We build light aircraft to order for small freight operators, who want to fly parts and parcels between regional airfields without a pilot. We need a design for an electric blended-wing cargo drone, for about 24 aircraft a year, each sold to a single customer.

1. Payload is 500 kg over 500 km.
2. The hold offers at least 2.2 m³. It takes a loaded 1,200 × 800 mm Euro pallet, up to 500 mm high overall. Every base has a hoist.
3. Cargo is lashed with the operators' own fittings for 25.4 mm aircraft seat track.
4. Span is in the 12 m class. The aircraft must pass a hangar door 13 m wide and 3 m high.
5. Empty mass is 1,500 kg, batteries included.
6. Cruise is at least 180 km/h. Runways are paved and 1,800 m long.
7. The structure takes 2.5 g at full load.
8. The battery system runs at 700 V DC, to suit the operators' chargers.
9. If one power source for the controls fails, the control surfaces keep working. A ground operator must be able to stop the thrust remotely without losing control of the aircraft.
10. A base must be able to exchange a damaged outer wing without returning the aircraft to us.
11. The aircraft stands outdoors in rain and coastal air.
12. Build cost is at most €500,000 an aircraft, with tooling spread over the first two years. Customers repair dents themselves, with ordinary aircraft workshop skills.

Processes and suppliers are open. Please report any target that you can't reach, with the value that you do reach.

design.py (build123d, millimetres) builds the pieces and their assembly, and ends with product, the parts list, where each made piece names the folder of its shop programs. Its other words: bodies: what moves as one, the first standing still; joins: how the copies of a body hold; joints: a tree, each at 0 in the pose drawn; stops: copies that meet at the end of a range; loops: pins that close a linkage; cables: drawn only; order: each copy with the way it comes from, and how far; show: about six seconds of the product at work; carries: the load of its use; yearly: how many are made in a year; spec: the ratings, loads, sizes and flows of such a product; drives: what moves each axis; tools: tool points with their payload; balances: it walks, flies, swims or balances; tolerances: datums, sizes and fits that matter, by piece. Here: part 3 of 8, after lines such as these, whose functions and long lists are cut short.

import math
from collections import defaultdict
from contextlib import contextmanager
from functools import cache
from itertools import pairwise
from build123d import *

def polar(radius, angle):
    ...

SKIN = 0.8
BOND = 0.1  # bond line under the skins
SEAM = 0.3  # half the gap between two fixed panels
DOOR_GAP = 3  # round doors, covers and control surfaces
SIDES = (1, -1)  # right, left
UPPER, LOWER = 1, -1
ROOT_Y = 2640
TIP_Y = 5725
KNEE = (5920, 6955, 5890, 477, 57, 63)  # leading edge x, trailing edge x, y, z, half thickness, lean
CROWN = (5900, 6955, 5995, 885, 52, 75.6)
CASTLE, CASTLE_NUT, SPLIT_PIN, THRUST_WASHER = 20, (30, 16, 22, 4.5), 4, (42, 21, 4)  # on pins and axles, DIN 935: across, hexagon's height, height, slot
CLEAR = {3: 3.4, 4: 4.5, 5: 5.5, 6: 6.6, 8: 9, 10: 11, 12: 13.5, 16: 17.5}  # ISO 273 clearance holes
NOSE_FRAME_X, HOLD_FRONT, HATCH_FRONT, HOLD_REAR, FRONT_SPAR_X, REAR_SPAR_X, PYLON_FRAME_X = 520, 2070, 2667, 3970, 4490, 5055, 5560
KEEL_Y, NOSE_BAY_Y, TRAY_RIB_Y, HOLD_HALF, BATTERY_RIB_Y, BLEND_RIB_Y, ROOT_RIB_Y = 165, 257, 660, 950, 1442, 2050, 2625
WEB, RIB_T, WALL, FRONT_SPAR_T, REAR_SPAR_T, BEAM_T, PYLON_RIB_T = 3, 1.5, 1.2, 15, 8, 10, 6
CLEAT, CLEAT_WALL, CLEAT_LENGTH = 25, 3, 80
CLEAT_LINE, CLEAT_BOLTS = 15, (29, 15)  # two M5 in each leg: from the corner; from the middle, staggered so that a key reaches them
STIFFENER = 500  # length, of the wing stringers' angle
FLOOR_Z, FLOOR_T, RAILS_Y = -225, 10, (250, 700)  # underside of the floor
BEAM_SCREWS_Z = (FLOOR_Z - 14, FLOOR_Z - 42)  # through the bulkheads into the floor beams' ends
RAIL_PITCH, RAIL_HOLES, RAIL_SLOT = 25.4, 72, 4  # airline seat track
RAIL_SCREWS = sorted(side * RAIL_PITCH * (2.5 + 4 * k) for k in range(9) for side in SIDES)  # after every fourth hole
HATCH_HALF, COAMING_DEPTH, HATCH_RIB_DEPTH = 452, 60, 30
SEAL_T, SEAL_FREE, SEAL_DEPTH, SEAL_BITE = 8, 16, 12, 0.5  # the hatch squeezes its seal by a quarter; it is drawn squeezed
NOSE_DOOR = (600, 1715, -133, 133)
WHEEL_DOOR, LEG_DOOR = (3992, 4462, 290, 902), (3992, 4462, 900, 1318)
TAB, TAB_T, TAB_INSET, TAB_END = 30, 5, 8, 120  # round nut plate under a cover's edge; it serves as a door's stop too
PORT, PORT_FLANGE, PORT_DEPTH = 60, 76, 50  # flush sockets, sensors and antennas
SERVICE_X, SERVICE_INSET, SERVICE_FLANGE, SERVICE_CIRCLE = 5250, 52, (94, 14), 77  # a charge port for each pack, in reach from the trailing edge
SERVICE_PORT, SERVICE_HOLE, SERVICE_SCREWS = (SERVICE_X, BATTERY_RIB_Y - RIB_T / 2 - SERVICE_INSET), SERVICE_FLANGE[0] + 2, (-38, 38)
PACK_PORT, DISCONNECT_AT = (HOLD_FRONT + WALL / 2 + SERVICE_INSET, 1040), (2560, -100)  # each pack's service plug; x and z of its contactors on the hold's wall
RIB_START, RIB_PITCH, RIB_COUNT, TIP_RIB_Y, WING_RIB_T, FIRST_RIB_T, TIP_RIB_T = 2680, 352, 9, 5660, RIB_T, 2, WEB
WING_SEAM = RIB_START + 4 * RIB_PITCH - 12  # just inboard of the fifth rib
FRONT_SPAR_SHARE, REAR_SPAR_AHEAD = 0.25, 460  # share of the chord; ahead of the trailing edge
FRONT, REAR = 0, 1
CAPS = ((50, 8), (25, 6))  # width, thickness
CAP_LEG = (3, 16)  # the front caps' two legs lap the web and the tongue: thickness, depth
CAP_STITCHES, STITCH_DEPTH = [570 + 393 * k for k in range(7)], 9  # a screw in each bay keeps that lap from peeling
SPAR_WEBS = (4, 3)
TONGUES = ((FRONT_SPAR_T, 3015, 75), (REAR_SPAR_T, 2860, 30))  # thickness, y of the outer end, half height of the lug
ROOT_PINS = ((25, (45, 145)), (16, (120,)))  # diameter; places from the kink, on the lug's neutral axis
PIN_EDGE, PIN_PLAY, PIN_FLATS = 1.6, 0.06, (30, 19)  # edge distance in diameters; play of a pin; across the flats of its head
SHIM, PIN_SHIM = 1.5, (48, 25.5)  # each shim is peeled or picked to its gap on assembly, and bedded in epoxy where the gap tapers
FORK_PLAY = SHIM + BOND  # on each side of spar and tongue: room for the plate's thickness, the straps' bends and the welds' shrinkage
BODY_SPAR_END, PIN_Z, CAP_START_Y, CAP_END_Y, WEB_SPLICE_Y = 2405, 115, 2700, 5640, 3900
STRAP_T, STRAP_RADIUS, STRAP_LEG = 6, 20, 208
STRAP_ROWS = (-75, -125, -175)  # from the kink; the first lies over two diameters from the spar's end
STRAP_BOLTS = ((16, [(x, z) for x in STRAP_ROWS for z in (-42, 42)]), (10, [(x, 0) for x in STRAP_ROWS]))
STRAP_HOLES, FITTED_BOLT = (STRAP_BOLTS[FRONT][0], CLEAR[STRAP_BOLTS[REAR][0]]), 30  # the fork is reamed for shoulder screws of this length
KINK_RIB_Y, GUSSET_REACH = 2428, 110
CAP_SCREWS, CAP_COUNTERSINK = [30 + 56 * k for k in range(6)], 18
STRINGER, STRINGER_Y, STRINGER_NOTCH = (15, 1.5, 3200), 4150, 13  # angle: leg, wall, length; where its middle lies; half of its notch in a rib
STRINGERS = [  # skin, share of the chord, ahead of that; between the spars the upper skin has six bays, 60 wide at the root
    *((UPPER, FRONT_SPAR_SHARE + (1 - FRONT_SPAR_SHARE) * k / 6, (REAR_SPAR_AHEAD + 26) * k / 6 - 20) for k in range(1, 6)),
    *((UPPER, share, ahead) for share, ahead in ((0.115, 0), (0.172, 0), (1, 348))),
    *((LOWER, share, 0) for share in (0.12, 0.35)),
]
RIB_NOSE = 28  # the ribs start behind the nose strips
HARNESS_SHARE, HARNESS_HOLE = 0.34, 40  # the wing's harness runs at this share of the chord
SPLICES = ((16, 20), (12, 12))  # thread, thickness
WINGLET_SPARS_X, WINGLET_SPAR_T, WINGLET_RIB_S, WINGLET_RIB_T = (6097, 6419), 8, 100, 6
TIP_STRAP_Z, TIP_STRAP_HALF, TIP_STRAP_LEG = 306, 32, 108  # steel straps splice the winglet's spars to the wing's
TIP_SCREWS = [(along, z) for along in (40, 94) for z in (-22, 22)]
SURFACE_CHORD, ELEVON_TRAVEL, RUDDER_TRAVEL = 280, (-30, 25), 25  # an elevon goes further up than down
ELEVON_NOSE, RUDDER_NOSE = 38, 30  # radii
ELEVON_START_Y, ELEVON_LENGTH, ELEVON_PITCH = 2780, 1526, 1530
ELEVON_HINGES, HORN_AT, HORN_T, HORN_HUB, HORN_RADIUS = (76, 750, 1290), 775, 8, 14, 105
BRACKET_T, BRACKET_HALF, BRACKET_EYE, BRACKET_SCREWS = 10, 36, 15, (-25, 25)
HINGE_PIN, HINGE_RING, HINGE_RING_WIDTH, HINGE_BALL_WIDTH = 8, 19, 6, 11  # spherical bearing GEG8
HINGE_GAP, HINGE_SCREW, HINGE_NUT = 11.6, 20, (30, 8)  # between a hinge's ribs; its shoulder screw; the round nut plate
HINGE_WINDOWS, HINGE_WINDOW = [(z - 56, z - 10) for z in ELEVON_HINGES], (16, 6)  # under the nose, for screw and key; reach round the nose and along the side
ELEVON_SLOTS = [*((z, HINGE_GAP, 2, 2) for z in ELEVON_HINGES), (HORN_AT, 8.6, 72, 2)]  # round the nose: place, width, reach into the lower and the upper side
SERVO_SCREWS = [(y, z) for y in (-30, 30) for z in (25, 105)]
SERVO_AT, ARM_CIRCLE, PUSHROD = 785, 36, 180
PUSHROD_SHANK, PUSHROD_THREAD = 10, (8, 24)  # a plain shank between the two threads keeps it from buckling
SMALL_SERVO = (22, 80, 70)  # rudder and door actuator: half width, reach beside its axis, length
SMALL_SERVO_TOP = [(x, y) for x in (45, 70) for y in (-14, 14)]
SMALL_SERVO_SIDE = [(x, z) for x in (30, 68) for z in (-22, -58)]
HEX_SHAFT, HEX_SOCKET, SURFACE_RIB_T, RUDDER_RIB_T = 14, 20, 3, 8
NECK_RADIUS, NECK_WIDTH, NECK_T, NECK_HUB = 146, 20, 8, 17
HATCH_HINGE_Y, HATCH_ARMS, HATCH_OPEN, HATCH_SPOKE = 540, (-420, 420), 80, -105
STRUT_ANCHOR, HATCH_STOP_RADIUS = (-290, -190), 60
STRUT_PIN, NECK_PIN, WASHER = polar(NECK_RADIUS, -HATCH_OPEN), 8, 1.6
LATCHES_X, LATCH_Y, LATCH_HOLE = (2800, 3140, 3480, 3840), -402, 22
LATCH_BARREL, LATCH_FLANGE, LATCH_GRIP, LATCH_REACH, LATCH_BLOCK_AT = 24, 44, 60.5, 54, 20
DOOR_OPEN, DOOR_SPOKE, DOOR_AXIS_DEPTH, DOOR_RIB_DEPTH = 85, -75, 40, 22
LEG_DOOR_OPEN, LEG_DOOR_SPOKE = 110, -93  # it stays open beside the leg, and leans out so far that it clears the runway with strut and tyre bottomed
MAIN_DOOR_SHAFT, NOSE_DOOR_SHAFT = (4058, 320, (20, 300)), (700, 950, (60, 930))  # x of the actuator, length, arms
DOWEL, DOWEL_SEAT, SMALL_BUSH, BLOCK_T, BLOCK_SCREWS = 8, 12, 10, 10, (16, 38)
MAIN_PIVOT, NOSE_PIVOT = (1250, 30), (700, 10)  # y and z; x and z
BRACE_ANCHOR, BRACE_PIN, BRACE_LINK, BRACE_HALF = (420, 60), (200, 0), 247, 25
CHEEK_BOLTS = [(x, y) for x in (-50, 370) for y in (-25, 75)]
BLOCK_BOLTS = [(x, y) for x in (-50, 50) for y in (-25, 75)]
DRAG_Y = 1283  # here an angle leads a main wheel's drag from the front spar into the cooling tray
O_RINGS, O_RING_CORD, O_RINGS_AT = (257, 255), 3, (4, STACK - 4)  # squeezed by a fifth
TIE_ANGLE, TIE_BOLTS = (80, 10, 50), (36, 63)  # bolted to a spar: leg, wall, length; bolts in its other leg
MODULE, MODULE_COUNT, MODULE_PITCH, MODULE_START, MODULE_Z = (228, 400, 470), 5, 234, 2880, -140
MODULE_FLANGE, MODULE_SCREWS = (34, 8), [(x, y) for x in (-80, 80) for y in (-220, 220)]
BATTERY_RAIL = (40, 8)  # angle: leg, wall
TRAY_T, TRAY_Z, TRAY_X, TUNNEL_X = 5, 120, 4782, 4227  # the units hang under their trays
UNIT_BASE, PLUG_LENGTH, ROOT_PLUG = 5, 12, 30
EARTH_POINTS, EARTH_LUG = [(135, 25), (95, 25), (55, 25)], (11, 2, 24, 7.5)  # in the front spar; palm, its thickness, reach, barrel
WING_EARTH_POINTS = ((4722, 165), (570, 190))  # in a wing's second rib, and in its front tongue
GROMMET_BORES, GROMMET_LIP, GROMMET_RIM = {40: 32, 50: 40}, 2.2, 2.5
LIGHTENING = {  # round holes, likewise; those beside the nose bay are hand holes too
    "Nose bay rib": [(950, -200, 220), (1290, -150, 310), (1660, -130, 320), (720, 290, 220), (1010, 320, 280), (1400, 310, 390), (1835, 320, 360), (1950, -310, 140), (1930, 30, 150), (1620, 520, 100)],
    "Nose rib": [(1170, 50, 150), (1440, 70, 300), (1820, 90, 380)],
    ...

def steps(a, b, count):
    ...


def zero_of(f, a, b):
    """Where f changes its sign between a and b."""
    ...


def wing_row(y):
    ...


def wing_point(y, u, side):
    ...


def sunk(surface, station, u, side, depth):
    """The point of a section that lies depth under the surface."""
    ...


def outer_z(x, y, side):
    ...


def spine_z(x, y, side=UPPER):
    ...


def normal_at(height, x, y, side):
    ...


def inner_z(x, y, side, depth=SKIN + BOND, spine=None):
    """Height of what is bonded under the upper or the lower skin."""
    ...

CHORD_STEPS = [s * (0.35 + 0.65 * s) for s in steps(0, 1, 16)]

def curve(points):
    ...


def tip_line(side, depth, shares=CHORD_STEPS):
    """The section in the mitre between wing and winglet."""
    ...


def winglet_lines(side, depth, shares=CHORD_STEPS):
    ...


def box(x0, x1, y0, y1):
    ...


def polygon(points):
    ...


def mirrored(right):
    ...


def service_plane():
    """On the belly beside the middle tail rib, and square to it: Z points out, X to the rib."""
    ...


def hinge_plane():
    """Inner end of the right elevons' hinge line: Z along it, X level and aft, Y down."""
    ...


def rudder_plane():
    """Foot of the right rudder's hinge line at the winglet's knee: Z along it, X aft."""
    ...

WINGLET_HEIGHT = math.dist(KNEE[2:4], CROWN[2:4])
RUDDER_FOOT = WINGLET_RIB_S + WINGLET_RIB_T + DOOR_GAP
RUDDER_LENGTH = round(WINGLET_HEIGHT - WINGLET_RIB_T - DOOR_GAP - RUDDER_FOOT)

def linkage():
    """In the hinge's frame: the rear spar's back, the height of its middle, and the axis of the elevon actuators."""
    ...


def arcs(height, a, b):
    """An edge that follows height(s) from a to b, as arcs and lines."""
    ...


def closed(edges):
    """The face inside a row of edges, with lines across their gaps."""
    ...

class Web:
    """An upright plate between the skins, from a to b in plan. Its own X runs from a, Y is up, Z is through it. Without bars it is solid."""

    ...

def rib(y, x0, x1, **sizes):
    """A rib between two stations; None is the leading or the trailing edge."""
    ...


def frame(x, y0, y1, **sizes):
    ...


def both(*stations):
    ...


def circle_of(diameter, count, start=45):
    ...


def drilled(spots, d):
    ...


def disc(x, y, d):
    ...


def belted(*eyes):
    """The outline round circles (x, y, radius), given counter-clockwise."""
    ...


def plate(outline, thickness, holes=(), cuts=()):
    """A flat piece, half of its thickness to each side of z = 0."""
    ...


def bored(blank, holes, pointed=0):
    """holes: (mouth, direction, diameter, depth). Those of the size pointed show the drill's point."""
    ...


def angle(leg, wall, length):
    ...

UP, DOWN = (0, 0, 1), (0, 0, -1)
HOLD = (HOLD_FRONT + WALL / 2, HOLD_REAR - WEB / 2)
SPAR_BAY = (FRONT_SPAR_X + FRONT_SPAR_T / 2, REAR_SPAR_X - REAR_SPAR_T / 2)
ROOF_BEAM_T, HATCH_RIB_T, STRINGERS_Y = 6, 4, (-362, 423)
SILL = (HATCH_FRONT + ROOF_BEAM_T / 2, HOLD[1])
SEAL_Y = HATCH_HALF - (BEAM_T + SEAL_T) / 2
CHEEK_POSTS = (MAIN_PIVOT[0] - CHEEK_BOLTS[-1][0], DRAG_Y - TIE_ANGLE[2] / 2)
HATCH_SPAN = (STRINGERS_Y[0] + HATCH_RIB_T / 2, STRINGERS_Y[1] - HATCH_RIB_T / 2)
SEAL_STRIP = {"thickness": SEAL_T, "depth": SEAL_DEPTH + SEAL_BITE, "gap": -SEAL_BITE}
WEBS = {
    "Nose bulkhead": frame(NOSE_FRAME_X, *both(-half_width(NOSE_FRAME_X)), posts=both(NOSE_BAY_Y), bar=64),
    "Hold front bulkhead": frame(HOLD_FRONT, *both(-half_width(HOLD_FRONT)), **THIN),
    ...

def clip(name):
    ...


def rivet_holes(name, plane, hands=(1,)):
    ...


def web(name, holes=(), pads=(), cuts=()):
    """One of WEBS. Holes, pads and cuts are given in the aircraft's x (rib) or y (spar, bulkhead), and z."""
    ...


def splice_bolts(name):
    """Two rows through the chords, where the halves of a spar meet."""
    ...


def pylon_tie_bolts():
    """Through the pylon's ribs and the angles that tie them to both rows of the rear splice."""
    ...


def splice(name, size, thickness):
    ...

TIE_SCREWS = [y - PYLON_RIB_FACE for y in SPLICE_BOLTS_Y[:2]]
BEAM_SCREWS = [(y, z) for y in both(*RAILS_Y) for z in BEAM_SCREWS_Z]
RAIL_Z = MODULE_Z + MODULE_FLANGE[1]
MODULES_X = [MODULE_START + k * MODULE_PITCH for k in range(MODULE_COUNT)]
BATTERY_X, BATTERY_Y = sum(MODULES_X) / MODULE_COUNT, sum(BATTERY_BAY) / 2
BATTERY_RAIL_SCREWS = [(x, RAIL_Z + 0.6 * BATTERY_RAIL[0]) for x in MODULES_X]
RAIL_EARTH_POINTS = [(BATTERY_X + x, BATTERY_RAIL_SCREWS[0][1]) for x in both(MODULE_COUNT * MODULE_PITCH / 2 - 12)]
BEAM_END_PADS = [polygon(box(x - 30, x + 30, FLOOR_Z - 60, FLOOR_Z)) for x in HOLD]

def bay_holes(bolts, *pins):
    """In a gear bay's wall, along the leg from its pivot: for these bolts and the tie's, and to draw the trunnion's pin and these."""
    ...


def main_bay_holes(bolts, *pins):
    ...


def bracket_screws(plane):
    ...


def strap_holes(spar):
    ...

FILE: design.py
def make_hold_rear_bulkhead():
    return web("Hold rear bulkhead", [(hand * y, z, d) for y, z, d in main_bay_holes(BLOCK_BOLTS) for hand in SIDES] + drilled(BEAM_SCREWS, CLEAR[6]))


def make_blend_bulkhead():
    return web("Blend bulkhead")


def make_front_spar():
    gear = main_bay_holes(CHEEK_BOLTS, BRACE_PIN)
    tapped = [(DRAG_Y, TRAY_Z + TRAY_T + at, 12) for at in TIE_SCREWS] + drilled(EARTH_POINTS, 5)
    pads = [disc(y, z, d + 36) for y, z, d in gear] + [polygon(box(CHEEK_POSTS[0] - 30, CHEEK_POSTS[0] + 30, -1000, 1000))]
    return web("Front spar", gear + tapped + drilled(splice_bolts("Front spar"), CLEAR[SPLICES[FRONT][0]]) + strap_holes(FRONT), pads)


def make_rear_spar():
    return web("Rear spar", drilled(splice_bolts("Rear spar"), CLEAR[SPLICES[REAR][0]]) + strap_holes(REAR))


def make_front_splice():
    return splice("Front spar", *SPLICES[FRONT])


def make_rear_splice():
    return splice("Rear spar", *SPLICES[REAR])


def make_pylon_bulkhead():
    return web("Pylon bulkhead")


def make_roof_beam():
    return web("Roof beam")


def make_nose_bay_rib():
    cheek = [(NOSE_PIVOT[0] + x, NOSE_PIVOT[1] + y, d) for x, y, d in bay_holes(CHEEK_BOLTS + BLOCK_BOLTS, BRACE_PIN)]
    return web("Nose bay rib", cheek + DOORS["Nose"].rib_holes())


def make_nose_rib():
    return web("Nose rib")


def make_hold_wall():
    unit = [(DISCONNECT_AT[0] + x, DISCONNECT_AT[1] + z, CLEAR[5]) for x, z in unit_screws("Pack disconnect")]
    return web("Hold wall", drilled(BATTERY_RAIL_SCREWS + RAIL_EARTH_POINTS[1:], CLEAR[6]) + unit)


def make_battery_rib():
    return web("Battery rib", DOORS["Leg"].rib_holes() + drilled(BATTERY_RAIL_SCREWS, CLEAR[6]))


def floor_beam_holes():
    ends = [((x - HOLD[0], z, 0), (way, 0, 0), 6, 18) for x, way in zip(HOLD, SIDES) for z in BEAM_SCREWS_Z]
    return ends + [((sum(HOLD) / 2 - HOLD[0] + x, FLOOR_Z, 0), (0, -1, 0), 6, 12) for x in RAIL_SCREWS]


def make_inner_floor_beam():
    return bored(web("Inner floor beam", pads=BEAM_END_PADS), floor_beam_holes())


def make_outer_floor_beam():
    return bored(web("Outer floor beam", pads=BEAM_END_PADS), floor_beam_holes())


def make_keel_rib():
    return web("Keel rib", DOORS["Wheel"].rib_holes())


def make_blend_nose_rib():
    return web("Blend nose rib")


def make_centre_rib():
    return web("Centre rib")


def make_inner_box_rib():
    return web("Inner box rib")


def make_middle_box_rib():
    return web("Middle box rib")


def make_outer_box_rib():
    return web("Outer box rib")


def make_pylon_rib():
    bolts = [(p.X, p.Z, CLEAR[10]) for tube in (FRONT, REAR) for p in pylon_bolts(tube)]
    return web("Pylon rib", bolts + drilled(pylon_tie_bolts(), CLEAR[10]))


def tie_angle_holes():
    wall = TIE_ANGLE[1]
    return [((at, 0, 0), (0, 1, 0), CLEAR[12], wall) for at in TIE_SCREWS] + [((0, at, 0), (1, 0, 0), CLEAR[10], wall) for at in TIE_BOLTS]


def make_tie_angle():
    return bored(angle(*TIE_ANGLE), tie_angle_holes())


def make_inner_tail_rib():
    return web("Inner tail rib")


def make_middle_tail_rib():
    return web("Middle tail rib", [(p.X, p.Z, CLEAR[6]) for p in bracket_screws(service_plane())])


def service_bracket_holes():
    return [((SERVICE_INSET, y, 0), (-1, 0, 0), 6, 15) for y in SERVICE_SCREWS]


def make_service_bracket():
    half = SERVICE_FLANGE[0] / 2
    return bored(plate(polygon(box(-half, SERVICE_INSET, -half, half)), BLOCK_T, [(0, 0, PORT + 1), *drilled(circle_of(SERVICE_CIRCLE, 4), 6)]), service_bracket_holes())


def make_outer_tail_rib():
    return web("Outer tail rib")


def make_body_root_rib():
    return web("Body root rib", rib_holes(ROOT_RIB_Y), cuts=tongue_slots(ROOT_RIB_Y, 2, 14))


def make_coaming():
    return web("Coaming")


def make_hatch_seal():
    """One length, mitred at the corners."""
    sides = [rib(y, *SILL, **SEAL_STRIP) for y in both(SEAL_Y)]
    ends = [frame(x + way * SEAL_T / 2, *both(SEAL_T / 2 - SEAL_Y), **SEAL_STRIP) for x, way in zip(SILL, SIDES)]
    with BuildPart() as part:
        add([strip.plane() * strip.part() for strip in sides + ends])
    return part.part


def make_duct_inner_wall():
    return web("Duct inner wall")


def make_duct_outer_wall():
    return web("Duct outer wall")


def make_duct_end():
    return web("Duct end")


def make_duct_sill():
    return web("Duct sill")


def make_hatch_latch_stringer():
    return web("Hatch latch stringer")


def make_hatch_hinge_stringer():
    return web("Hatch hinge stringer")


def make_latch_block():
    return plate(polygon(box(LATCH_Y - STRINGERS_Y[0] + HATCH_RIB_T / 2, 20, -20, 20)), 8, cuts=[belted(*((0, y, LATCH_BARREL / 2 + 0.2) for y in (0, -30)))])


def make_hatch_front_rib():
    return web("Hatch front rib")


def make_hatch_middle_rib():
    return web("Hatch middle rib")


def make_hatch_rear_rib():
    return web("Hatch rear rib")


def make_bay_stringer_1():
    return web("Bay stringer 1")


def make_bay_stringer_2():
    return web("Bay stringer 2")


def make_bay_stringer_3():
    return web("Bay stringer 3")


def make_box_stringer_1():
    return web("Box stringer 1")


def make_box_stringer_2():
    return web("Box stringer 2")


def make_box_stringer_3():
    return web("Box stringer 3")


def make_box_stringer_4():
    return web("Box stringer 4")


def make_box_stringer_5():
    return web("Box stringer 5")


def make_box_stringer_6():
    return web("Box stringer 6")


def make_tail_stringer_1():
    return web("Tail stringer 1")


def make_clip_88():
    return clip("Clip 88")


def make_clip_82():
    return clip("Clip 82")


def make_clip_75():
    return clip("Clip 75")


def make_clip_67():
    return clip("Clip 67")


def make_short_clip():
    return clip("Short clip")


def make_stiffener():
    return angle(*STRINGER[:2], STIFFENER)


def cleat_holes():
    legs = (((CLEAT_LINE, 0), (0, 1, 0)), ((0, CLEAT_LINE), (1, 0, 0)))
    return [((*foot, z), way, CLEAR[5], CLEAT_WALL) for (foot, way), half in zip(legs, CLEAT_BOLTS) for z in both(half)]


def make_cleat():
    return bored(angle(CLEAT, CLEAT_WALL, CLEAT_LENGTH), cleat_holes())


def make_floor_panel():
    """The rear half of the floor, in one piece across all four beams. Turned round it is the front half."""
    half = (HOLD[1] - HOLD[0]) / 2 - 5
    return plate(polygon(box(0.5, half, *both(7 - HOLD_HALF))), FLOOR_T, [(x, y, 6 + RAIL_SLOT) for x in RAIL_SCREWS if x > 0 for y in both(*RAILS_Y)])


def battery_rail_holes():
    across = BATTERY_Y - HOLD_HALF - WALL / 2 - MODULE_SCREWS[-1][1]
    wall = [((0, z - RAIL_Z, x - BATTERY_X), (1, 0, 0), 6, BATTERY_RAIL[1]) for x, z in BATTERY_RAIL_SCREWS]
    wall += [((0, z - RAIL_Z, x - BATTERY_X), (1, 0, 0), 5, BATTERY_RAIL[1]) for x, z in RAIL_EARTH_POINTS]
    return wall + [((across, 0, at - BATTERY_X + x), (0, 1, 0), 8, BATTERY_RAIL[1]) for at in MODULES_X for x, _ in MODULE_SCREWS[::2]]


def make_battery_rail():
    return bored(angle(*BATTERY_RAIL, MODULE_COUNT * MODULE_PITCH), battery_rail_holes())


def make_cover_tab():
    return plate(disc(TAB_INSET, 0, TAB), TAB_T, [(0, 0, 5)])


def make_door_stringer():
    return web("Door stringer")


# ---------------------------------------------------------------- round pieces


class Round:
    """A piece turned about Z. From start, outside and bore are steps (diameter, up to z); a pair of diameters is a taper."""

    def __init__(self, start, outside, bore=(), chamfer=0.5):
        self.start, self.end, self.outside, self.bore, self.chamfer = start, outside[-1][1], outside, bore, chamfer

    def line(self, inside=False):
        """Points (radius, z) along the outside or the bore, with its edges broken."""
        rows, way, z0, points = self.bore if inside else self.outside, -1 if inside else 1, self.start, []
        radii = [[d / 2 for d in (d if isinstance(d, tuple) else (d, d))] for d, _ in rows]
        for k, ((r0, r1), (_, z1)) in enumerate(zip(radii, rows)):
            c = self.chamfer
            first, last = k == 0 or way * (r0 - radii[k - 1][1]) > c, k == len(rows) - 1 or way * (r1 - radii[k + 1][0]) > c
            points += [(r0 - way * c, z0), (r0, z0 + c)] if c and first else [(r0, z0)]
            points += [(r1, z1 - c), (r1 - way * c, z1)] if c and last else [(r1, z1)]
            z0 = z1
        return list(dict.fromkeys(points)) or [(0, self.start), (0, self.end)]

    def part(self):
        with BuildPart() as part:
            with BuildSketch(Plane.XZ):
                Polygon(*self.line(), *self.line(True)[::-1], align=None)
            revolve(axis=Axis.Z)
        return part.part


def ring(outside, bore, length, start=0):
    return Round(start, [(outside, start + length)], [(bore, start + length)] if bore else (), 0).part()


def make_bush(bore, outside, length, flange=0, flange_t=0):
    return Round(-flange_t, [(flange, 0), (outside, length - flange_t)][not flange :], [(bore + 0.04, length - flange_t)], 0).part()


def make_grommet(hole, wall):
    half, flange = wall / 2 + GROMMET_LIP, hole + 2 * GROMMET_RIM
    return Round(-half, [(flange, -wall / 2), (hole, wall / 2), (flange, half)], [(GROMMET_BORES[hole], half)], 0).part()


def make_o_ring(bore):
    with BuildPart() as part:
        Torus((bore + O_RING_CORD) / 2, O_RING_CORD / 2)
    return part.part


def raceway(bore, outside, width, play=0):
    """Between a bearing's rings; its row of balls is drawn as a ridge on the inner one."""
    side, ridge = (bore + share * (outside - bore) + play for share in (0.45, 0.7))
    return [(side, 0.35 * width - play / 2), (ridge, 0.65 * width + play / 2), (side, width)]


def make_inner_ring(bore, outside, width):
    return Round(0, raceway(bore, outside, width), [(bore, width)], 0).part()


def make_outer_ring(bore, outside, width, inset=0):
    *way, (side, _) = raceway(bore, outside, width, 0.06)
    return Round(inset, [(outside, width - inset)], [*way, (side, width - inset)], 0).part()


# ---------------------------------------------------------------- outer wing structure

RIBS_Y = [*(RIB_START + k * RIB_PITCH for k in range(RIB_COUNT)), TIP_RIB_Y]


def wing_web(y):
    (lead, trail), closing = wing_row(y)[:2], {RIB_START: FIRST_RIB_T, TIP_RIB_Y: TIP_RIB_T}
    return Web((lead + RIB_NOSE, y), (trail - (150 if y in closing else SURFACE_CHORD + ELEVON_NOSE + 12), y), closing.get(y, WING_RIB_T))


WING_RIBS = {f"Wing rib {k}": wing_web(y) for k, y in enumerate(RIBS_Y, 1)}


def spar_point(spar, y):
    lead, trail = wing_row(y)[:2]
    return Vector(trail - REAR_SPAR_AHEAD if spar == REAR else lead + FRONT_SPAR_SHARE * (trail - lead), y)


@cache
def kink(spar):
    """Where the line of a wing spar meets the body's spar."""
    return spar_point(spar, zero_of(lambda y: spar_point(spar, y).X - (FRONT_SPAR_X, REAR_SPAR_X)[spar], 2000, ROOT_Y))


@cache
def spar_plane(spar):
    """X from the kink along the spar, Y up, Z aft."""
    way = (spar_point(spar, TIP_Y) - kink(spar)).normalized()
    return Plane(kink(spar), way, way.cross(Vector(UP)))


def spar_x(spar, y, aft=0):
    plane = spar_plane(spar)
    return (y - plane.origin.Y - aft * plane.z_dir.Y) / plane.x_dir.Y


def web_offset(spar):
    return (TONGUES[spar][0] + SPAR_WEBS[spar]) / 2


@cache
def cap_tilt(spar, side):
    """The rear caps lean with the skins: their rise toward aft."""
    ahead, behind = (spar_plane(spar).from_local_coords((spar_x(spar, WING_SEAM), 0, aft)) for aft in (0, 1))
    return inner_z(behind.X, behind.Y, side) - inner_z(ahead.X, ahead.Y, side) if spar == REAR else 0


@cache
def cap_line(spar, side):
    """The two ends of a cap's hidden face, in the spar's plane."""
    (width, thickness), tilt = CAPS[spar], cap_tilt(spar, side)
    ends = []
    for x in (spar_x(spar, CAP_START_Y), spar_x(spar, CAP_END_Y)):
        edges = {aft: spar_plane(spar).from_local_coords((x, 0, aft)) for aft in both(width / 2)}
        skin = min(side * (inner_z(p.X, p.Y, side, SKIN + (BOND / 4 if spar == REAR else BOND)) - tilt * aft) for aft, p in edges.items())
        ends.append(Vector(x, side * (skin - 1.002 * thickness * math.hypot(1, tilt))))
    return ends


def cap_z(spar, side, x, faces=(0,)):
    """Height of a square edge under a cap, whose faces lie so far aft."""
    a, b = cap_line(spar, side)
    return a.Y + (b.Y - a.Y) * (x - a.X) / (b.X - a.X) + side * min(side * cap_tilt(spar, side) * aft for aft in faces)


def spar_middle(spar, x):
    return (cap_z(spar, UPPER, x) + cap_z(spar, LOWER, x)) / 2


def cap_plane(spar, side):
    a, b = cap_line(spar, side)
    return Plane(a, b - a, (Vector(UP).cross(b - a) / (b.X - a.X) - Vector(UP) * cap_tilt(spar, side)) * side)


def cap_length(spar):
    return round(spar_x(spar, CAP_END_Y) - spar_x(spar, CAP_START_Y))


def cap_section(spar):
    (width, thickness), (leg, depth) = CAPS[spar], CAP_LEG
    inside = web_offset(spar) + SPAR_WEBS[spar] / 2 + BOND
    half = [(inside, 0), (inside, -depth), (inside + leg, -depth), (inside + leg, 0)] if spar == FRONT else []
    half += [(width / 2, 0), (width / 2, thickness)]
    return half + [(-y, z) for y, z in half[::-1]]


def stitch_holes():
    outside = cap_section(FRONT)[3][0]
    return [((x, -outside, -STITCH_DEPTH), (0, 1, 0), CLEAR[4], 2 * outside) for x in CAP_STITCHES]


def cap(spar):
    with BuildPart() as part:
        with BuildSketch(Plane.YZ):
            add(polygon(cap_section(spar)))
        extrude(amount=cap_length(spar))
        if spar == FRONT:
            with Locations(*[(x, 0, CAPS[spar][1]) for x in CAP_SCREWS]):
                CounterSinkHole(CLEAR[8] / 2, CAP_COUNTERSINK / 2, counter_sink_angle=90)  # ISO 10642 M8
    return part.part


def make_tongue_packer():
    """It fills the cap's channel on the side of the tongue that has no web."""
    return plate(polygon(box(0, CAP_SCREWS[0] + CAP_SCREWS[-1], *both(-CAP_LEG[1] / 2))), SPAR_WEBS[FRONT])


def make_front_cap():
    return bored(cap(FRONT), stitch_holes())


def make_rear_cap():
    return cap(REAR)


def tongue_holes():
    return [(plane.from_local_coords((x, 0)), -plane.z_dir, 8, 29) for plane in (cap_plane(FRONT, UPPER), cap_plane(FRONT, LOWER)) for x in CAP_SCREWS]


def tongue(spar):
    """Root fitting: bonded between the caps, its lug reaches into the body."""
    thickness, end_y, half = TONGUES[spar]
    start, end = (spar_x(spar, y) for y in (CAP_START_Y, end_y))
    d, pins = ROOT_PINS[spar]
    lower, upper = (
        [(pins[0] - PIN_EDGE * d, PIN_Z + side * (half - 12)), (pins[0] - d / 2, PIN_Z + side * half), (start - 10, PIN_Z + side * half), *((x, cap_z(spar, side, x, both(thickness / 2))) for x in (start, end))]
        for side in (LOWER, UPPER)
    )
    holes = [(x, PIN_Z, d) for x in pins] + [(x, spar_middle(spar, x), 70) for x in (end - 65, end - 170)[: 2 - spar]]
    holes += drilled(WING_EARTH_POINTS[1 : 2 - spar], 5)
    return plate(polygon(lower + upper[::-1]), thickness, holes)


def make_front_tongue():
    return bored(tongue(FRONT), tongue_holes())


def make_rear_tongue():
    return tongue(REAR)

def elevon_screws():
    """Screws of the hinge brackets and the actuators, in the rear spar's plane."""
    back, middle, _ = linkage()
    spots = [(y, z) for z in ELEVON_HINGES for y in BRACKET_SCREWS] + [(y, SERVO_AT + z) for y, z in SERVO_SCREWS]
    points = [hinge_plane().from_local_coords((back, middle + y, start + z)) for start in (0, ELEVON_PITCH) for y, z in spots]
    return [tuple(spar_plane(REAR).to_local_coords(p))[:2] for p in points]


def halving(spar, inside, across):
    """Half the width of a slot for a plate, in another that crosses it at the spar's sweep."""
    way = spar_plane(spar).x_dir
    return (inside + across * way.X) / 2 / way.Y + SEAM


def spar_web(spar, y0, y1):
    """Shear web, halved into the ribs."""
    x0, x1 = (spar_x(spar, y) for y in (y0, y1))
    faces = [web_offset(spar) + aft for aft in both(SPAR_WEBS[spar] / 2)]
    outline = polygon([(x, cap_z(spar, side, x, faces)) for x, side in ((x0, LOWER), (x1, LOWER), (x1, UPPER), (x0, UPPER))])
    ribs = [spar_x(spar, y, web_offset(spar)) for y in RIBS_Y]
    half = halving(spar, WING_RIB_T, SPAR_WEBS[spar])
    slots = [polygon(box(x - half, x + half, -100, spar_middle(spar, x))) for x in ribs if x0 < x < x1]
    screws = [(x, z) for x, z in elevon_screws() if x0 < x < x1] if spar == REAR else []
    taken = [x for x, _ in screws] + [spar_x(spar, WEB_SPLICE_Y) + x for x in (-50, 0, 50)]
    spots = [x for a, b in zip(ribs[1:], ribs[2:-1]) for x in steps(a, b, 4)[1:-1] if x0 < x < x1 and all(abs(x - t) > 45 for t in taken)]
    screws += [tuple(spar_plane(spar).to_local_coords(p))[:2] for p in tip_screws(spar)[:4] if y1 == CAP_END_Y]
    stitches = [cap_plane(spar, side).from_local_coords((x, 0, -STITCH_DEPTH)) for side in (LOWER, UPPER) for x in CAP_STITCHES if spar == FRONT]
    holes = drilled(screws, CLEAR[6]) + [(p.X, p.Y, 4) for p in stitches if x0 < p.X < x1]
    return plate(outline, SPAR_WEBS[spar], holes + [(x, spar_middle(spar, x), 45) for x in spots], slots)


def make_front_inner_web():
    return spar_web(FRONT, CAP_START_Y, WEB_SPLICE_Y)


def make_front_outer_web():
    return spar_web(FRONT, WEB_SPLICE_Y, CAP_END_Y)


def make_rear_inner_web():
    return spar_web(REAR, CAP_START_Y, WEB_SPLICE_Y)


def make_rear_outer_web():
    return spar_web(REAR, WEB_SPLICE_Y, CAP_END_Y)


def stringer_x(row, y):
    (lead, trail), (_, share, ahead) = wing_row(y)[:2], row
    return lead + share * (trail - lead) - ahead


@cache
def stringer_plane(row):
    """The angle's corner: Z along it, X across it on the skin, Y inward."""
    side, (leg, _, length) = row[0], STRINGER
    reach = length / 2 / math.hypot(1, stringer_x(row, STRINGER_Y + 1) - stringer_x(row, STRINGER_Y))
    y = max(STRINGER_Y, RIB_START + leg / 2 + reach)
    first, middle, last = (Vector(stringer_x(row, at), at, inner_z(stringer_x(row, at), at, side)) for at in steps(y - reach, y + reach, 2))
    inward = -normal_at(outer_z, middle.X, middle.Y, side)
    across = inward.cross(last - first).normalized()
    twist = lambda end: max(side * (p.Z - inner_z(p.X, p.Y, side, SKIN + BOND / 4)) for p in (end + across * x for x in both(leg / 2)))
    first, last = (end + inward * twist(end) for end in (first, last))
    return Plane((first + last - across * leg) / 2, across, last - first)


def make_stringer():
    return angle(*STRINGER)


def make_web_splice():
    return plate(polygon(box(-60, 60, -45, 45)), WEB)


def rib_hole(y, share):
    x = wing_row(y)[0] + share * (wing_row(y)[1] - wing_row(y)[0])
    top, bottom = outer_z(x, y, UPPER), outer_z(x, y, LOWER)
    return x, (top + bottom) / 2, 5 * round(min(0.1 * (top - bottom), (top - bottom - 56) / 5))


def rib_holes(y):
    return [rib_hole(y, share) for share in (0.08, 0.16, HARNESS_SHARE, 0.42, 0.5)]


def tongue_slots(y, play, rear_play):
    slots = []
    for spar in (FRONT, REAR):
        thickness, _, half = TONGUES[spar]
        x, width = spar_point(spar, y).X, thickness / 2 / spar_plane(spar).x_dir.Y + 1 + play
        slots.append(polygon(box(x - width, x + width + rear_play * spar, PIN_Z - half - play, PIN_Z + half + play)))
    return slots


def wing_rib(number):
    """Notched for the caps, the webs and the stringers."""
    y, name, closing = RIBS_Y[number - 1], f"Wing rib {number}", number in (1, len(RIBS_Y))
    body = WING_RIBS[name]
    holes, cuts = rib_holes(y), tongue_slots(y, BOND, 0) if number == 1 else []
    for spar in () if closing else (FRONT, REAR):
        plane, centre = spar_plane(spar), spar_point(spar, y).X
        half, through = CAPS[spar][0] / 2 / plane.x_dir.Y + 1.4, spar_x(spar, y, web_offset(spar))
        for side in (UPPER, LOWER):
            corners = {x: [plane.to_local_coords(Vector(x, y + dy)) for dy in both(WING_RIB_T / 2)] for x in (centre - half, centre + half)}
            floor = [(x, side * (min(side * cap_z(spar, side, p.X, [p.Z]) for p in points) - 0.01)) for x, points in corners.items()]
            cuts.append(polygon([*floor, *((x, z + side * 30) for x, z in floor[::-1])]))
            for aft in both(cap_section(spar)[0][0] + CAP_LEG[0] / 2) if spar == FRONT else ():
                x, z, width = centre + aft / plane.x_dir.Y, floor[0][1], halving(spar, CAP_LEG[0], WING_RIB_T)
                cuts.append(polygon(box(x - width, x + width, z + side * 5, z - side * (CAP_LEG[1] + 2))))
        x = plane.from_local_coords((through, 0, web_offset(spar))).X
        half = halving(spar, SPAR_WEBS[spar], WING_RIB_T)
        cuts.append(polygon(box(x - half, x + half, spar_middle(spar, through), 500)))
    for row in () if closing else STRINGERS:
        side, x = row[0], stringer_x(row, y)
        z, aft = outer_z(x, y, side), STRINGER_NOTCH if x < body.b.X - 2 * STRINGER_NOTCH else 2 * STRINGER_NOTCH
        cuts.append(polygon(box(x - STRINGER_NOTCH, x + aft, z + side * 20, z - side * (STRINGER[0] + 4))))
    for face in (x - WINGLET_SPAR_T / 2 for x in WINGLET_SPARS_X if y == TIP_RIB_Y):  # the tip rib is threaded on the straps, and takes the moment of their bends
        cuts.append(polygon(box(face - STRAP_T - BOND, face + BOND, TIP_STRAP_Z - TIP_STRAP_HALF - SEAM, TIP_STRAP_Z + TIP_STRAP_HALF + SEAM)))
    holes[2] = (*holes[2][:2], ROOT_PLUG + 0.4 if number == 1 else HARNESS_HOLE)
    holes += drilled(WING_EARTH_POINTS[: number == 2], CLEAR[5])
    holes = [(body.along(x), z, d) for x, z, d in holes] + rivet_holes(name, body.plane())
    return plate(body.outline(), body.thickness, holes, [Pos(body.along(0), 0) * cut for cut in cuts])


def make_wing_rib_1():
    return wing_rib(1)


def make_wing_rib_2():
    return wing_rib(2)


def make_wing_rib_3():
    return wing_rib(3)


def make_wing_rib_4():
    return wing_rib(4)


def make_wing_rib_5():
    return wing_rib(5)


def make_wing_rib_6():
    return wing_rib(6)


def make_wing_rib_7():
    return wing_rib(7)


def make_wing_rib_8():
    return wing_rib(8)


def make_wing_rib_9():
    return wing_rib(9)


def make_wing_rib_10():
    return wing_rib(10)


def strap_seat(spar):
    """From a spar's middle to a strap's inner face."""
    return TONGUES[spar][0] / 2 + FORK_PLAY * (spar == FRONT)


def strap_sizes(spar, face):
    """Sweep, the centre of the bend, and the pins' distances from the bend's end. X runs out along the body's spar, Y aft."""
    sweep = math.degrees(math.asin(spar_plane(spar).x_dir.X))
    aft = STRAP_RADIUS + (strap_seat(spar) + STRAP_T if face == REAR else -strap_seat(spar))
    back = aft * math.tan(math.radians(sweep / 2))
    return sweep, Vector(-back, aft), [x - back for x in ROOT_PINS[spar][1]]


def strap_bores(spar, face):
    sweep, centre, pins = strap_sizes(spar, face)
    bend_end = centre + polar(STRAP_RADIUS + STRAP_T, sweep - 90)
    holes = [((x, centre.Y - STRAP_RADIUS - STRAP_T, z), (0, 1, 0), STRAP_HOLES[spar], STRAP_T) for x, z in STRAP_BOLTS[spar][1]]
    return holes + [(bend_end + polar(pin, sweep), Vector(polar(1, sweep + 90)), ROOT_PINS[spar][0], STRAP_T) for pin in pins]


def strap(spar, face):
    """Root fitting on the front or the rear face of a body spar, bent to the wing's sweep."""
    sweep, centre, pins = strap_sizes(spar, face)
    return bored(bent_strap(centre, sweep, STRAP_LEG, pins[-1] + PIN_EDGE * ROOT_PINS[spar][0], TONGUES[spar][2]), strap_bores(spar, face))


def bent_strap(centre, sweep, leg, reach, half):
    """It starts at x = -leg, is bent about the centre, and runs on by reach."""
    out = Vector(polar(reach, sweep))
    inner, outer = ([centre + polar(r, a - 90) for a in (0, sweep / 2, sweep)] for r in (STRAP_RADIUS, STRAP_RADIUS + STRAP_T))
    with BuildPart() as part:
        with BuildSketch():
            with BuildLine():
                ThreePointArc(*inner)
                ThreePointArc(*outer)
                Polyline(inner[0], (-leg, inner[0].Y), (-leg, outer[0].Y), outer[0])
                Polyline(inner[2], inner[2] + out, outer[2] + out, outer[2])
            make_face()
        extrude(amount=half, both=True)
    return part.part


def make_front_fork_strap():
    return strap(FRONT, FRONT)


def make_rear_fork_strap():
    return strap(FRONT, REAR)


def make_drag_strap():
    return strap(REAR, FRONT)


def harness_point(y, rib_y=None):
    x, z, _ = rib_hole(rib_y or y, HARNESS_SHARE)
    return Vector(x, y, z)


def make_kink_rib():
    """Welded between the straps: it takes the swept spar's moment to the rear spar. X runs aft from the front spar."""
    (_, _, high), (_, _, low) = TONGUES
    side = [(strap_seat(FRONT) + STRAP_T, high), (GUSSET_REACH, high), (SPAR_BAY[1] - STRAP_T - FRONT_SPAR_X, low)]
    way = harness_point(KINK_RIB_Y, RIB_START)
    return plate(polygon(side + [(x, -z) for x, z in side[::-1]]), STRAP_T, [(way.X - FRONT_SPAR_X, way.Z - PIN_Z, HARNESS_HOLE), *LIGHTENING["Kink rib"]])


def make_kink_gusset():
    return plate(polygon([(-24, -36), (24, -36), (GUSSET_REACH, -28), (GUSSET_REACH, -4), (39, 25), (-4, 46), (-24, 6)]), STRAP_T)


def make_spar_shim():
    size, spots = STRAP_BOLTS[FRONT]
    return plate(polygon(box(-STRAP_LEG, STRAP_ROWS[0] + 30, *both(-TONGUES[FRONT][2]))), SHIM, drilled(spots, size + 0.5))


PIN_GRIPS = (2 * (strap_seat(FRONT) + STRAP_T), REAR_SPAR_T + STRAP_T)
MAIN_PIN = Round(-6, [(36, 0), (ROOT_PINS[FRONT][0] - PIN_PLAY, PIN_GRIPS[FRONT] - 0.4), (CASTLE, 60)])
DRAG_PIN = Round(-5, [(24, 0), (ROOT_PINS[REAR][0] - PIN_PLAY, PIN_GRIPS[REAR] - 0.5), (12, 34)])


def split_pin_holes(seat):
    """Across the thread, in the slots of a castle nut whose washer lies on the seat."""
    return [((0, -CASTLE / 2 - 1, seat + THRUST_WASHER[2] + CASTLE_NUT[1] + SPLIT_PIN / 2), (0, 1, 0), SPLIT_PIN, CASTLE + 2)]


def headed_pin(blank, across, holes=()):
    """A spanner holds it by two flats on its head."""
    with BuildPart() as part:
        add(blank.part())
        with Locations(*[(x, 0, blank.start) for x in both(across / 2 + 5)]):
            Box(10, across, 30, mode=Mode.SUBTRACT)
    return bored(part.part, holes)


def make_main_pin():
    return headed_pin(MAIN_PIN, PIN_FLATS[FRONT], split_pin_holes(PIN_GRIPS[FRONT]))


def make_drag_pin():
    return headed_pin(DRAG_PIN, PIN_FLATS[REAR])


def tip_plane(spar):
    """Where the front faces of a wing spar's web and of the winglet's spar meet: X along the wing's spar, Y forward."""
    plane = spar_plane(spar)
    face = plane.from_local_coords((0, TIP_STRAP_Z, TONGUES[spar][0] / 2))
    return Plane(face + plane.x_dir * ((WINGLET_SPARS_X[spar] - WINGLET_SPAR_T / 2 - face.X) / plane.x_dir.X), plane.x_dir, UP)


def tip_strap_sizes(spar):
    sweep, radius = strap_sizes(spar, FRONT)[0], STRAP_RADIUS + STRAP_T
    back = radius * math.tan(math.radians(sweep / 2))
    return Vector(-back, radius), sweep, TIP_STRAP_LEG, TIP_STRAP_LEG - back, TIP_STRAP_HALF


def tip_strap_holes(spar):
    """Four for the wing's web, then four for the winglet's spar."""
    legs = ((-1, 0), (1, tip_strap_sizes(spar)[1]))
    return [((*polar(way * along, turn), z), (*polar(1, turn + 90), 0), 6, STRAP_T) for way, turn in legs for along, z in TIP_SCREWS]


def tip_screws(spar):
    return [tip_plane(spar).from_local_coords(mouth) for mouth, *_ in tip_strap_holes(spar)]


def make_front_tip_strap():
    return bored(bent_strap(*tip_strap_sizes(FRONT)), tip_strap_holes(FRONT))


def make_rear_tip_strap():
    return bored(bent_strap(*tip_strap_sizes(REAR)), tip_strap_holes(REAR))


def winglet_spar(spar):
    """Cranked plate from the tip rib to the winglet's cap. Its own X is the aircraft's y, Y is up."""
    x, edges = WINGLET_SPARS_X[spar], []
    for side in (LOWER, UPPER):
        tip, knee, crown = winglet_lines(side, SKIN + BOND)
        wing = [sunk(wing_point, TIP_RIB_Y + TIP_RIB_T / 2, u, side, SKIN + BOND / 2) for u in CHORD_STEPS]
        between = [[p + (q - p) * s for p, q in zip(*bay)] for bay in ((wing, tip_line(side, SKIN + BOND / 2)), (tip, knee)) for s in steps(0, 1, 3)]
        points = []
        for line in (*between, winglet_section(WINGLET_HEIGHT - WINGLET_RIB_T, side)):
            edge = curve(line)
            thinner = x + WINGLET_SPAR_T / 2 * (1 if x > (2 * line[0].X + line[-1].X) / 3 else -1)
            points.append(tuple(edge @ zero_of(lambda s: (edge @ s).X - thinner, 0, 1))[1:])
        edges.append(points)
    outline = polygon([(y - TIP_Y, z) for y, z in edges[0] + edges[1][::-1]])
    holes = [(100, 410, 45), *((*(Vector(KNEE[2] - TIP_Y, KNEE[3]) + polar(s, CROWN[5])),)[:2] + (55,) for s in (90, 180, 270, 355))]
    return plate(outline, WINGLET_SPAR_T, holes + [(p.Y - TIP_Y, p.Z, CLEAR[6]) for p in tip_screws(spar)[4:]])


def winglet_section(height, side, depth=SKIN + BOND):
    """A winglet's section at a height over its knee."""
    plane = rudder_plane().offset(height)
    return [p + (q - p) * ((plane.origin - p).dot(plane.z_dir) / (q - p).dot(plane.z_dir)) for p, q in zip(*winglet_lines(side, depth)[1:])]


def winglet_rib(top, start, holes, cuts=()):
    """In the rudder's frame."""
    sides = [[Vector(tuple(rudder_plane().to_local_coords(p))[:2]) for p in winglet_section(top, side)] for side in (UPPER, LOWER)]
    outline = Pos(0.3, 0) * closed([curve(sides[0]), curve(sides[1][::-1])])
    return plate(outline, WINGLET_RIB_T, holes, [polygon(box(-1000, start, -80, 80)), polygon(box(SURFACE_CHORD - 25, 400, -80, 80)), *cuts])


def make_front_winglet_spar():
    return winglet_spar(FRONT)


def make_rear_winglet_spar():
    return winglet_spar(REAR)


def make_winglet_rib():
    start = WINGLET_SPARS_X[1] + WINGLET_SPAR_T / 2 - rudder_plane().origin.X
    slot = belted((0, 0, 9.5), (50, 50, 9.5))  # the rudder's post leaves by it
    return winglet_rib(WINGLET_RIB_S + WINGLET_RIB_T, start, [(-x, y, CLEAR[5]) for x, y in SMALL_SERVO_TOP], [slot])


def make_winglet_cap():
    return winglet_rib(WINGLET_HEIGHT, CROWN[0] + 3 - rudder_plane().origin.X, [(0, 0, SMALL_BUSH)])


# ---------------------------------------------------------------- elevons and rudders

ELEVON_CHORD = round(SURFACE_CHORD * hinge_plane().x_dir.X)


def wedge(nose, chord):
    """A control surface is one sheet rolled round its nose: half of its wedge angle, and the length of a flat side."""
    half = math.asin((nose - SKIN) / chord)
    return math.degrees(half), chord * math.cos(half) - 1


def teardrop(radius, half, side):
    nose = [Vector(polar(radius, a)) for a in (90 - half, 180, 270 + half)]
    tails = nose[2] + polar(side, half), nose[0] + polar(side, -half)
    return closed([Edge.make_three_point_arc(*nose), Edge.make_line(*tails)])


def surface_skin(nose, chord, length, slots=(), windows=()):
    half, side = wedge(nose, chord)
    on_side = lambda radius, aft, way: tuple(Vector(polar(radius, way * (90 - half))) + polar(aft, -way * half))[:2]
    with BuildPart() as part:
        with BuildSketch():
            with BuildLine():
                for radius in (nose - SKIN, nose):
                    ThreePointArc(on_side(radius, 0, 1), (-radius, 0), on_side(radius, 0, -1))
                for way in SIDES:
                    Polyline(on_side(nose, 0, way), on_side(nose, side, way), on_side(nose - SKIN, side, way), on_side(nose - SKIN, 0, way))
            make_face()
        extrude(amount=length, dir=UP)
        for middle, width, lower, upper in slots:
            ends = [on_side(2 * nose, lower, 1), on_side(nose / 2, lower, 1), on_side(nose / 2, upper, -1), on_side(2 * nose, upper, -1)]
            with BuildSketch(Plane.XY.offset(middle)):
                add(polygon([*ends, (-2 * nose, -2 * nose), (-2 * nose, 2 * nose)]))
            extrude(amount=width / 2, both=True, mode=Mode.SUBTRACT)
        front = 90 - half + math.degrees(HINGE_WINDOW[0] / (nose - SKIN / 2))
        for start, end in windows:
            with BuildSketch(Plane.XY.offset(start)):
                add(polygon([polar(nose / 2, front), polar(2 * nose, front), *(on_side(radius, HINGE_WINDOW[1], 1) for radius in (2 * nose, nose / 2))]))
            extrude(amount=end - start, mode=Mode.SUBTRACT)
    return part.part


@cache
def make_right_elevon_skin():
    return surface_skin(ELEVON_NOSE, ELEVON_CHORD, ELEVON_LENGTH, ELEVON_SLOTS, HINGE_WINDOWS)


def make_left_elevon_skin():
    return mirrored(make_right_elevon_skin())


def make_rudder_skin():
    return surface_skin(RUDDER_NOSE, SURFACE_CHORD, RUDDER_LENGTH)


def surface_rib(nose, chord):
    half, side = wedge(nose, chord)
    return teardrop(nose - SKIN - BOND, half, side - 20)


def hexagon(across):
    return polygon([polar(across / math.sqrt(3), 60 * k) for k in range(6)])


def make_elevon_rib():
    return plate(surface_rib(ELEVON_NOSE, ELEVON_CHORD), SURFACE_RIB_T, [(0, 0, HINGE_PIN)])


def make_rudder_rib():
    return plate(surface_rib(RUDDER_NOSE, SURFACE_CHORD), RUDDER_RIB_T, cuts=[hexagon(HEX_SHAFT + 2 * BOND)])


def make_elevon_horn():
    return plate(belted((0, 0, HORN_HUB), (62, 4, 10), (0, HORN_RADIUS, 11)), HORN_T, [(0, 0, 2 * HINGE_PIN), (0, HORN_RADIUS, 8)])


def make_actuator_arm():
    """Its shank is cranked forward, to pass the rear cap with the elevon full up."""
    knee = (-10, 66, 11)
    return plate([disc(0, 0, 52), belted((-11, 0, 14), knee), belted(knee, (0, HORN_RADIUS, 11))], HORN_T, [*drilled(circle_of(ARM_CIRCLE, 4), CLEAR[6]), (0, HORN_RADIUS, 8)])


PUSHROD_END = PUSHROD_THREAD[1] + 3  # with the thread's run-out
PUSHROD_BLANK = Round(-PUSHROD, [(PUSHROD_THREAD[0], PUSHROD_END - PUSHROD), (PUSHROD_SHANK, -PUSHROD_END), (PUSHROD_THREAD[0], 0)])


def make_pushrod():
    return PUSHROD_BLANK.part()


def make_hinge_nut():
    return plate(disc(0, 0, HINGE_NUT[0]), HINGE_NUT[1], [(0, 0, 6)])


def bracket_holes():
    back, middle, _ = linkage()
    return [((back, middle + y, 0), (1, 0, 0), 6, 15) for y in BRACKET_SCREWS]


def make_hinge_bracket():
    back, middle, _ = linkage()
    eye = Edge.make_three_point_arc(*(polar(BRACKET_EYE, a) for a in (-80, 0, 85)))
    outline = closed([eye, Edge.make_line((back, middle + BRACKET_HALF), (back, middle - BRACKET_HALF))])
    holes = [(0, 0, HINGE_RING), (0.72 * back, 0.72 * middle, 38), (0.42 * back, 0.42 * middle, 26)]
    return bored(plate(outline, BRACKET_T, holes), bracket_holes())


def hex_shaft(length):
    """It stands in an actuator's socket; a dowel in its far end runs in a bush."""
    with BuildPart() as part:
        extrude(Pos(0, 0, -HEX_SOCKET) * hexagon(HEX_SHAFT), amount=length + HEX_SOCKET)
    return bored(part.part, [((0, 0, length), DOWN, DOWEL, DOWEL_SEAT + 1)], DOWEL)


RUDDER_POST = RUDDER_FOOT + RUDDER_LENGTH - WINGLET_RIB_S


def make_rudder_post():
    return hex_shaft(RUDDER_POST)


# ---------------------------------------------------------------- hatch and gear doors


class SwanNeck:
    """A hinge line under the skin. In its plane X points to the panel and Y out, so that the panel opens about +Z."""

    def __init__(self, origin, slope, toward, side, reach, arms, length=0, wall=0, spoke=HATCH_SPOKE):
        self.aft = Vector(1, 0, slope).normalized()
        out = Vector(-slope, 0, 1).normalized() * side
        self.plane = Plane(origin, (0, toward, 0), Vector(0, toward, 0).cross(out))
        self.way = round(self.plane.z_dir.dot(self.aft))  # 1 where Z points aft
        self.side, self.reach, self.arms, self.length, self.wall, self.spoke = side, reach, arms, length, wall, spoke

    def skin(self, x, at):
        """Y of the panel's bond line."""

        def off(y, z):
            point = self.plane.origin + self.plane.x_dir * x + self.plane.y_dir * y + self.aft * z
            return point.Z - inner_z(point.X, point.Y, self.side)

        return min(zero_of(lambda y: off(y, at + z), -200, 300) for z in both(NECK_T / 2))

    def arm(self, number):
        """Swan neck that runs on as a rib of the panel."""
        at, hatch = self.arms[number], self.side == UPPER
        spoke, depth = self.spoke, HATCH_RIB_DEPTH if hatch else DOOR_RIB_DEPTH
        skin = cache(lambda x: self.skin(x, at))
        end = math.degrees(math.asin((skin(NECK_RADIUS - 20) - depth / 2) / NECK_RADIUS))
        inner, outer = ([polar(r, a) for a in (spoke, (spoke + end) / 2, end)] for r in (NECK_RADIUS - NECK_WIDTH / 2, NECK_RADIUS + NECK_WIDTH / 2))
        with BuildSketch() as outline:
            add(closed(arcs(skin, *self.reach) + arcs(lambda x: skin(x) - depth, *self.reach[::-1])))
            add(closed([Edge.make_three_point_arc(*outer), Edge.make_three_point_arc(*inner[::-1])]))
            with Locations(polar(NECK_RADIUS / 2 + 3, spoke)):
                Rectangle(NECK_RADIUS + 6, NECK_WIDTH, rotation=spoke)
            Circle(NECK_HUB)
        if hatch:
            return plate(outline.sketch, NECK_T, [(0, 0, NECK_PIN), (*STRUT_PIN, 6)])
        return plate(outline.sketch, NECK_T, cuts=[Rot(0, 0, 90) * hexagon(HEX_SHAFT + 2 * BOND)])

    def servo(self):
        """A door's actuator in the hinge's plane: its Z aft, its X away from the skin."""
        return Plane((0, 0, 0), (0, -1, 0), (0, 0, self.way))

    def screws(self):
        """Along the actuator's X and Z: its own screws, and those of the bearing block."""
        return SMALL_SERVO_SIDE + [(x, self.length + DOOR_GAP + BLOCK_T / 2) for x in BLOCK_SCREWS]

    def on_rib(self, x, z):
        point = self.plane.origin - self.plane.y_dir * x + self.aft * z
        return point.X, point.Z

    def rib_holes(self):
        return [(*self.on_rib(x, z), CLEAR[5]) for x, z in self.screws()]


def door_hinge(wall, toward, opening, shaft, spoke=DOOR_SPOKE):
    x, length, arms = shaft
    y = WEBS[wall].a.Y + toward * (WEBS[wall].thickness / 2 + SMALL_SERVO[0])
    first, last = (outer_z(at, y, LOWER) + DOOR_AXIS_DEPTH for at in (x, x + length))
    near, far = sorted(abs(edge - y) for edge in opening[2:])
    return SwanNeck((x, y, first), (last - first) / length, toward, LOWER, (near + 18, far - 15), arms, length, WEBS[wall].thickness, spoke)


DOORS = {
    "Wheel": door_hinge("Keel rib", 1, WHEEL_DOOR, MAIN_DOOR_SHAFT),
    "Leg": door_hinge("Battery rib", -1, LEG_DOOR, MAIN_DOOR_SHAFT, LEG_DOOR_SPOKE),
    "Nose": door_hinge("Nose bay rib", -1, NOSE_DOOR, NOSE_DOOR_SHAFT),
}
HATCH_X = (HATCH_FRONT + HOLD_REAR) / 2
HATCH = SwanNeck(
    (HATCH_X, HATCH_HINGE_Y, spine_z(HATCH_X, HATCH_HALF) - 75),
    (spine_z(HOLD_REAR, HATCH_HALF) - spine_z(HATCH_FRONT, HATCH_HALF)) / (HOLD_REAR - HATCH_FRONT),
    -1,
    UPPER,
    [HATCH_HINGE_Y - y for y in HATCH_SPAN[::-1]],
    HATCH_ARMS,
)
BEAM_ENDS = (HATCH_HINGE_Y - HOLD_HALF + WALL / 2, HATCH_HINGE_Y - HATCH_HALF - BEAM_T / 2)
HATCH_STOP = polar(HATCH_STOP_RADIUS, HATCH_SPOKE + HATCH_OPEN + math.degrees(math.asin((NECK_WIDTH / 2 + 5) / HATCH_STOP_RADIUS)))


def make_wheel_door_front_arm():
    return DOORS["Wheel"].arm(FRONT)


def make_wheel_door_rear_arm():
    return DOORS["Wheel"].arm(REAR)


def make_leg_door_front_arm():
    return DOORS["Leg"].arm(FRONT)


def make_leg_door_rear_arm():
    return DOORS["Leg"].arm(REAR)


def make_nose_door_front_arm():
    return DOORS["Nose"].arm(FRONT)


def make_nose_door_rear_arm():
    return DOORS["Nose"].arm(REAR)


def make_hatch_front_arm():
    return HATCH.arm(FRONT)
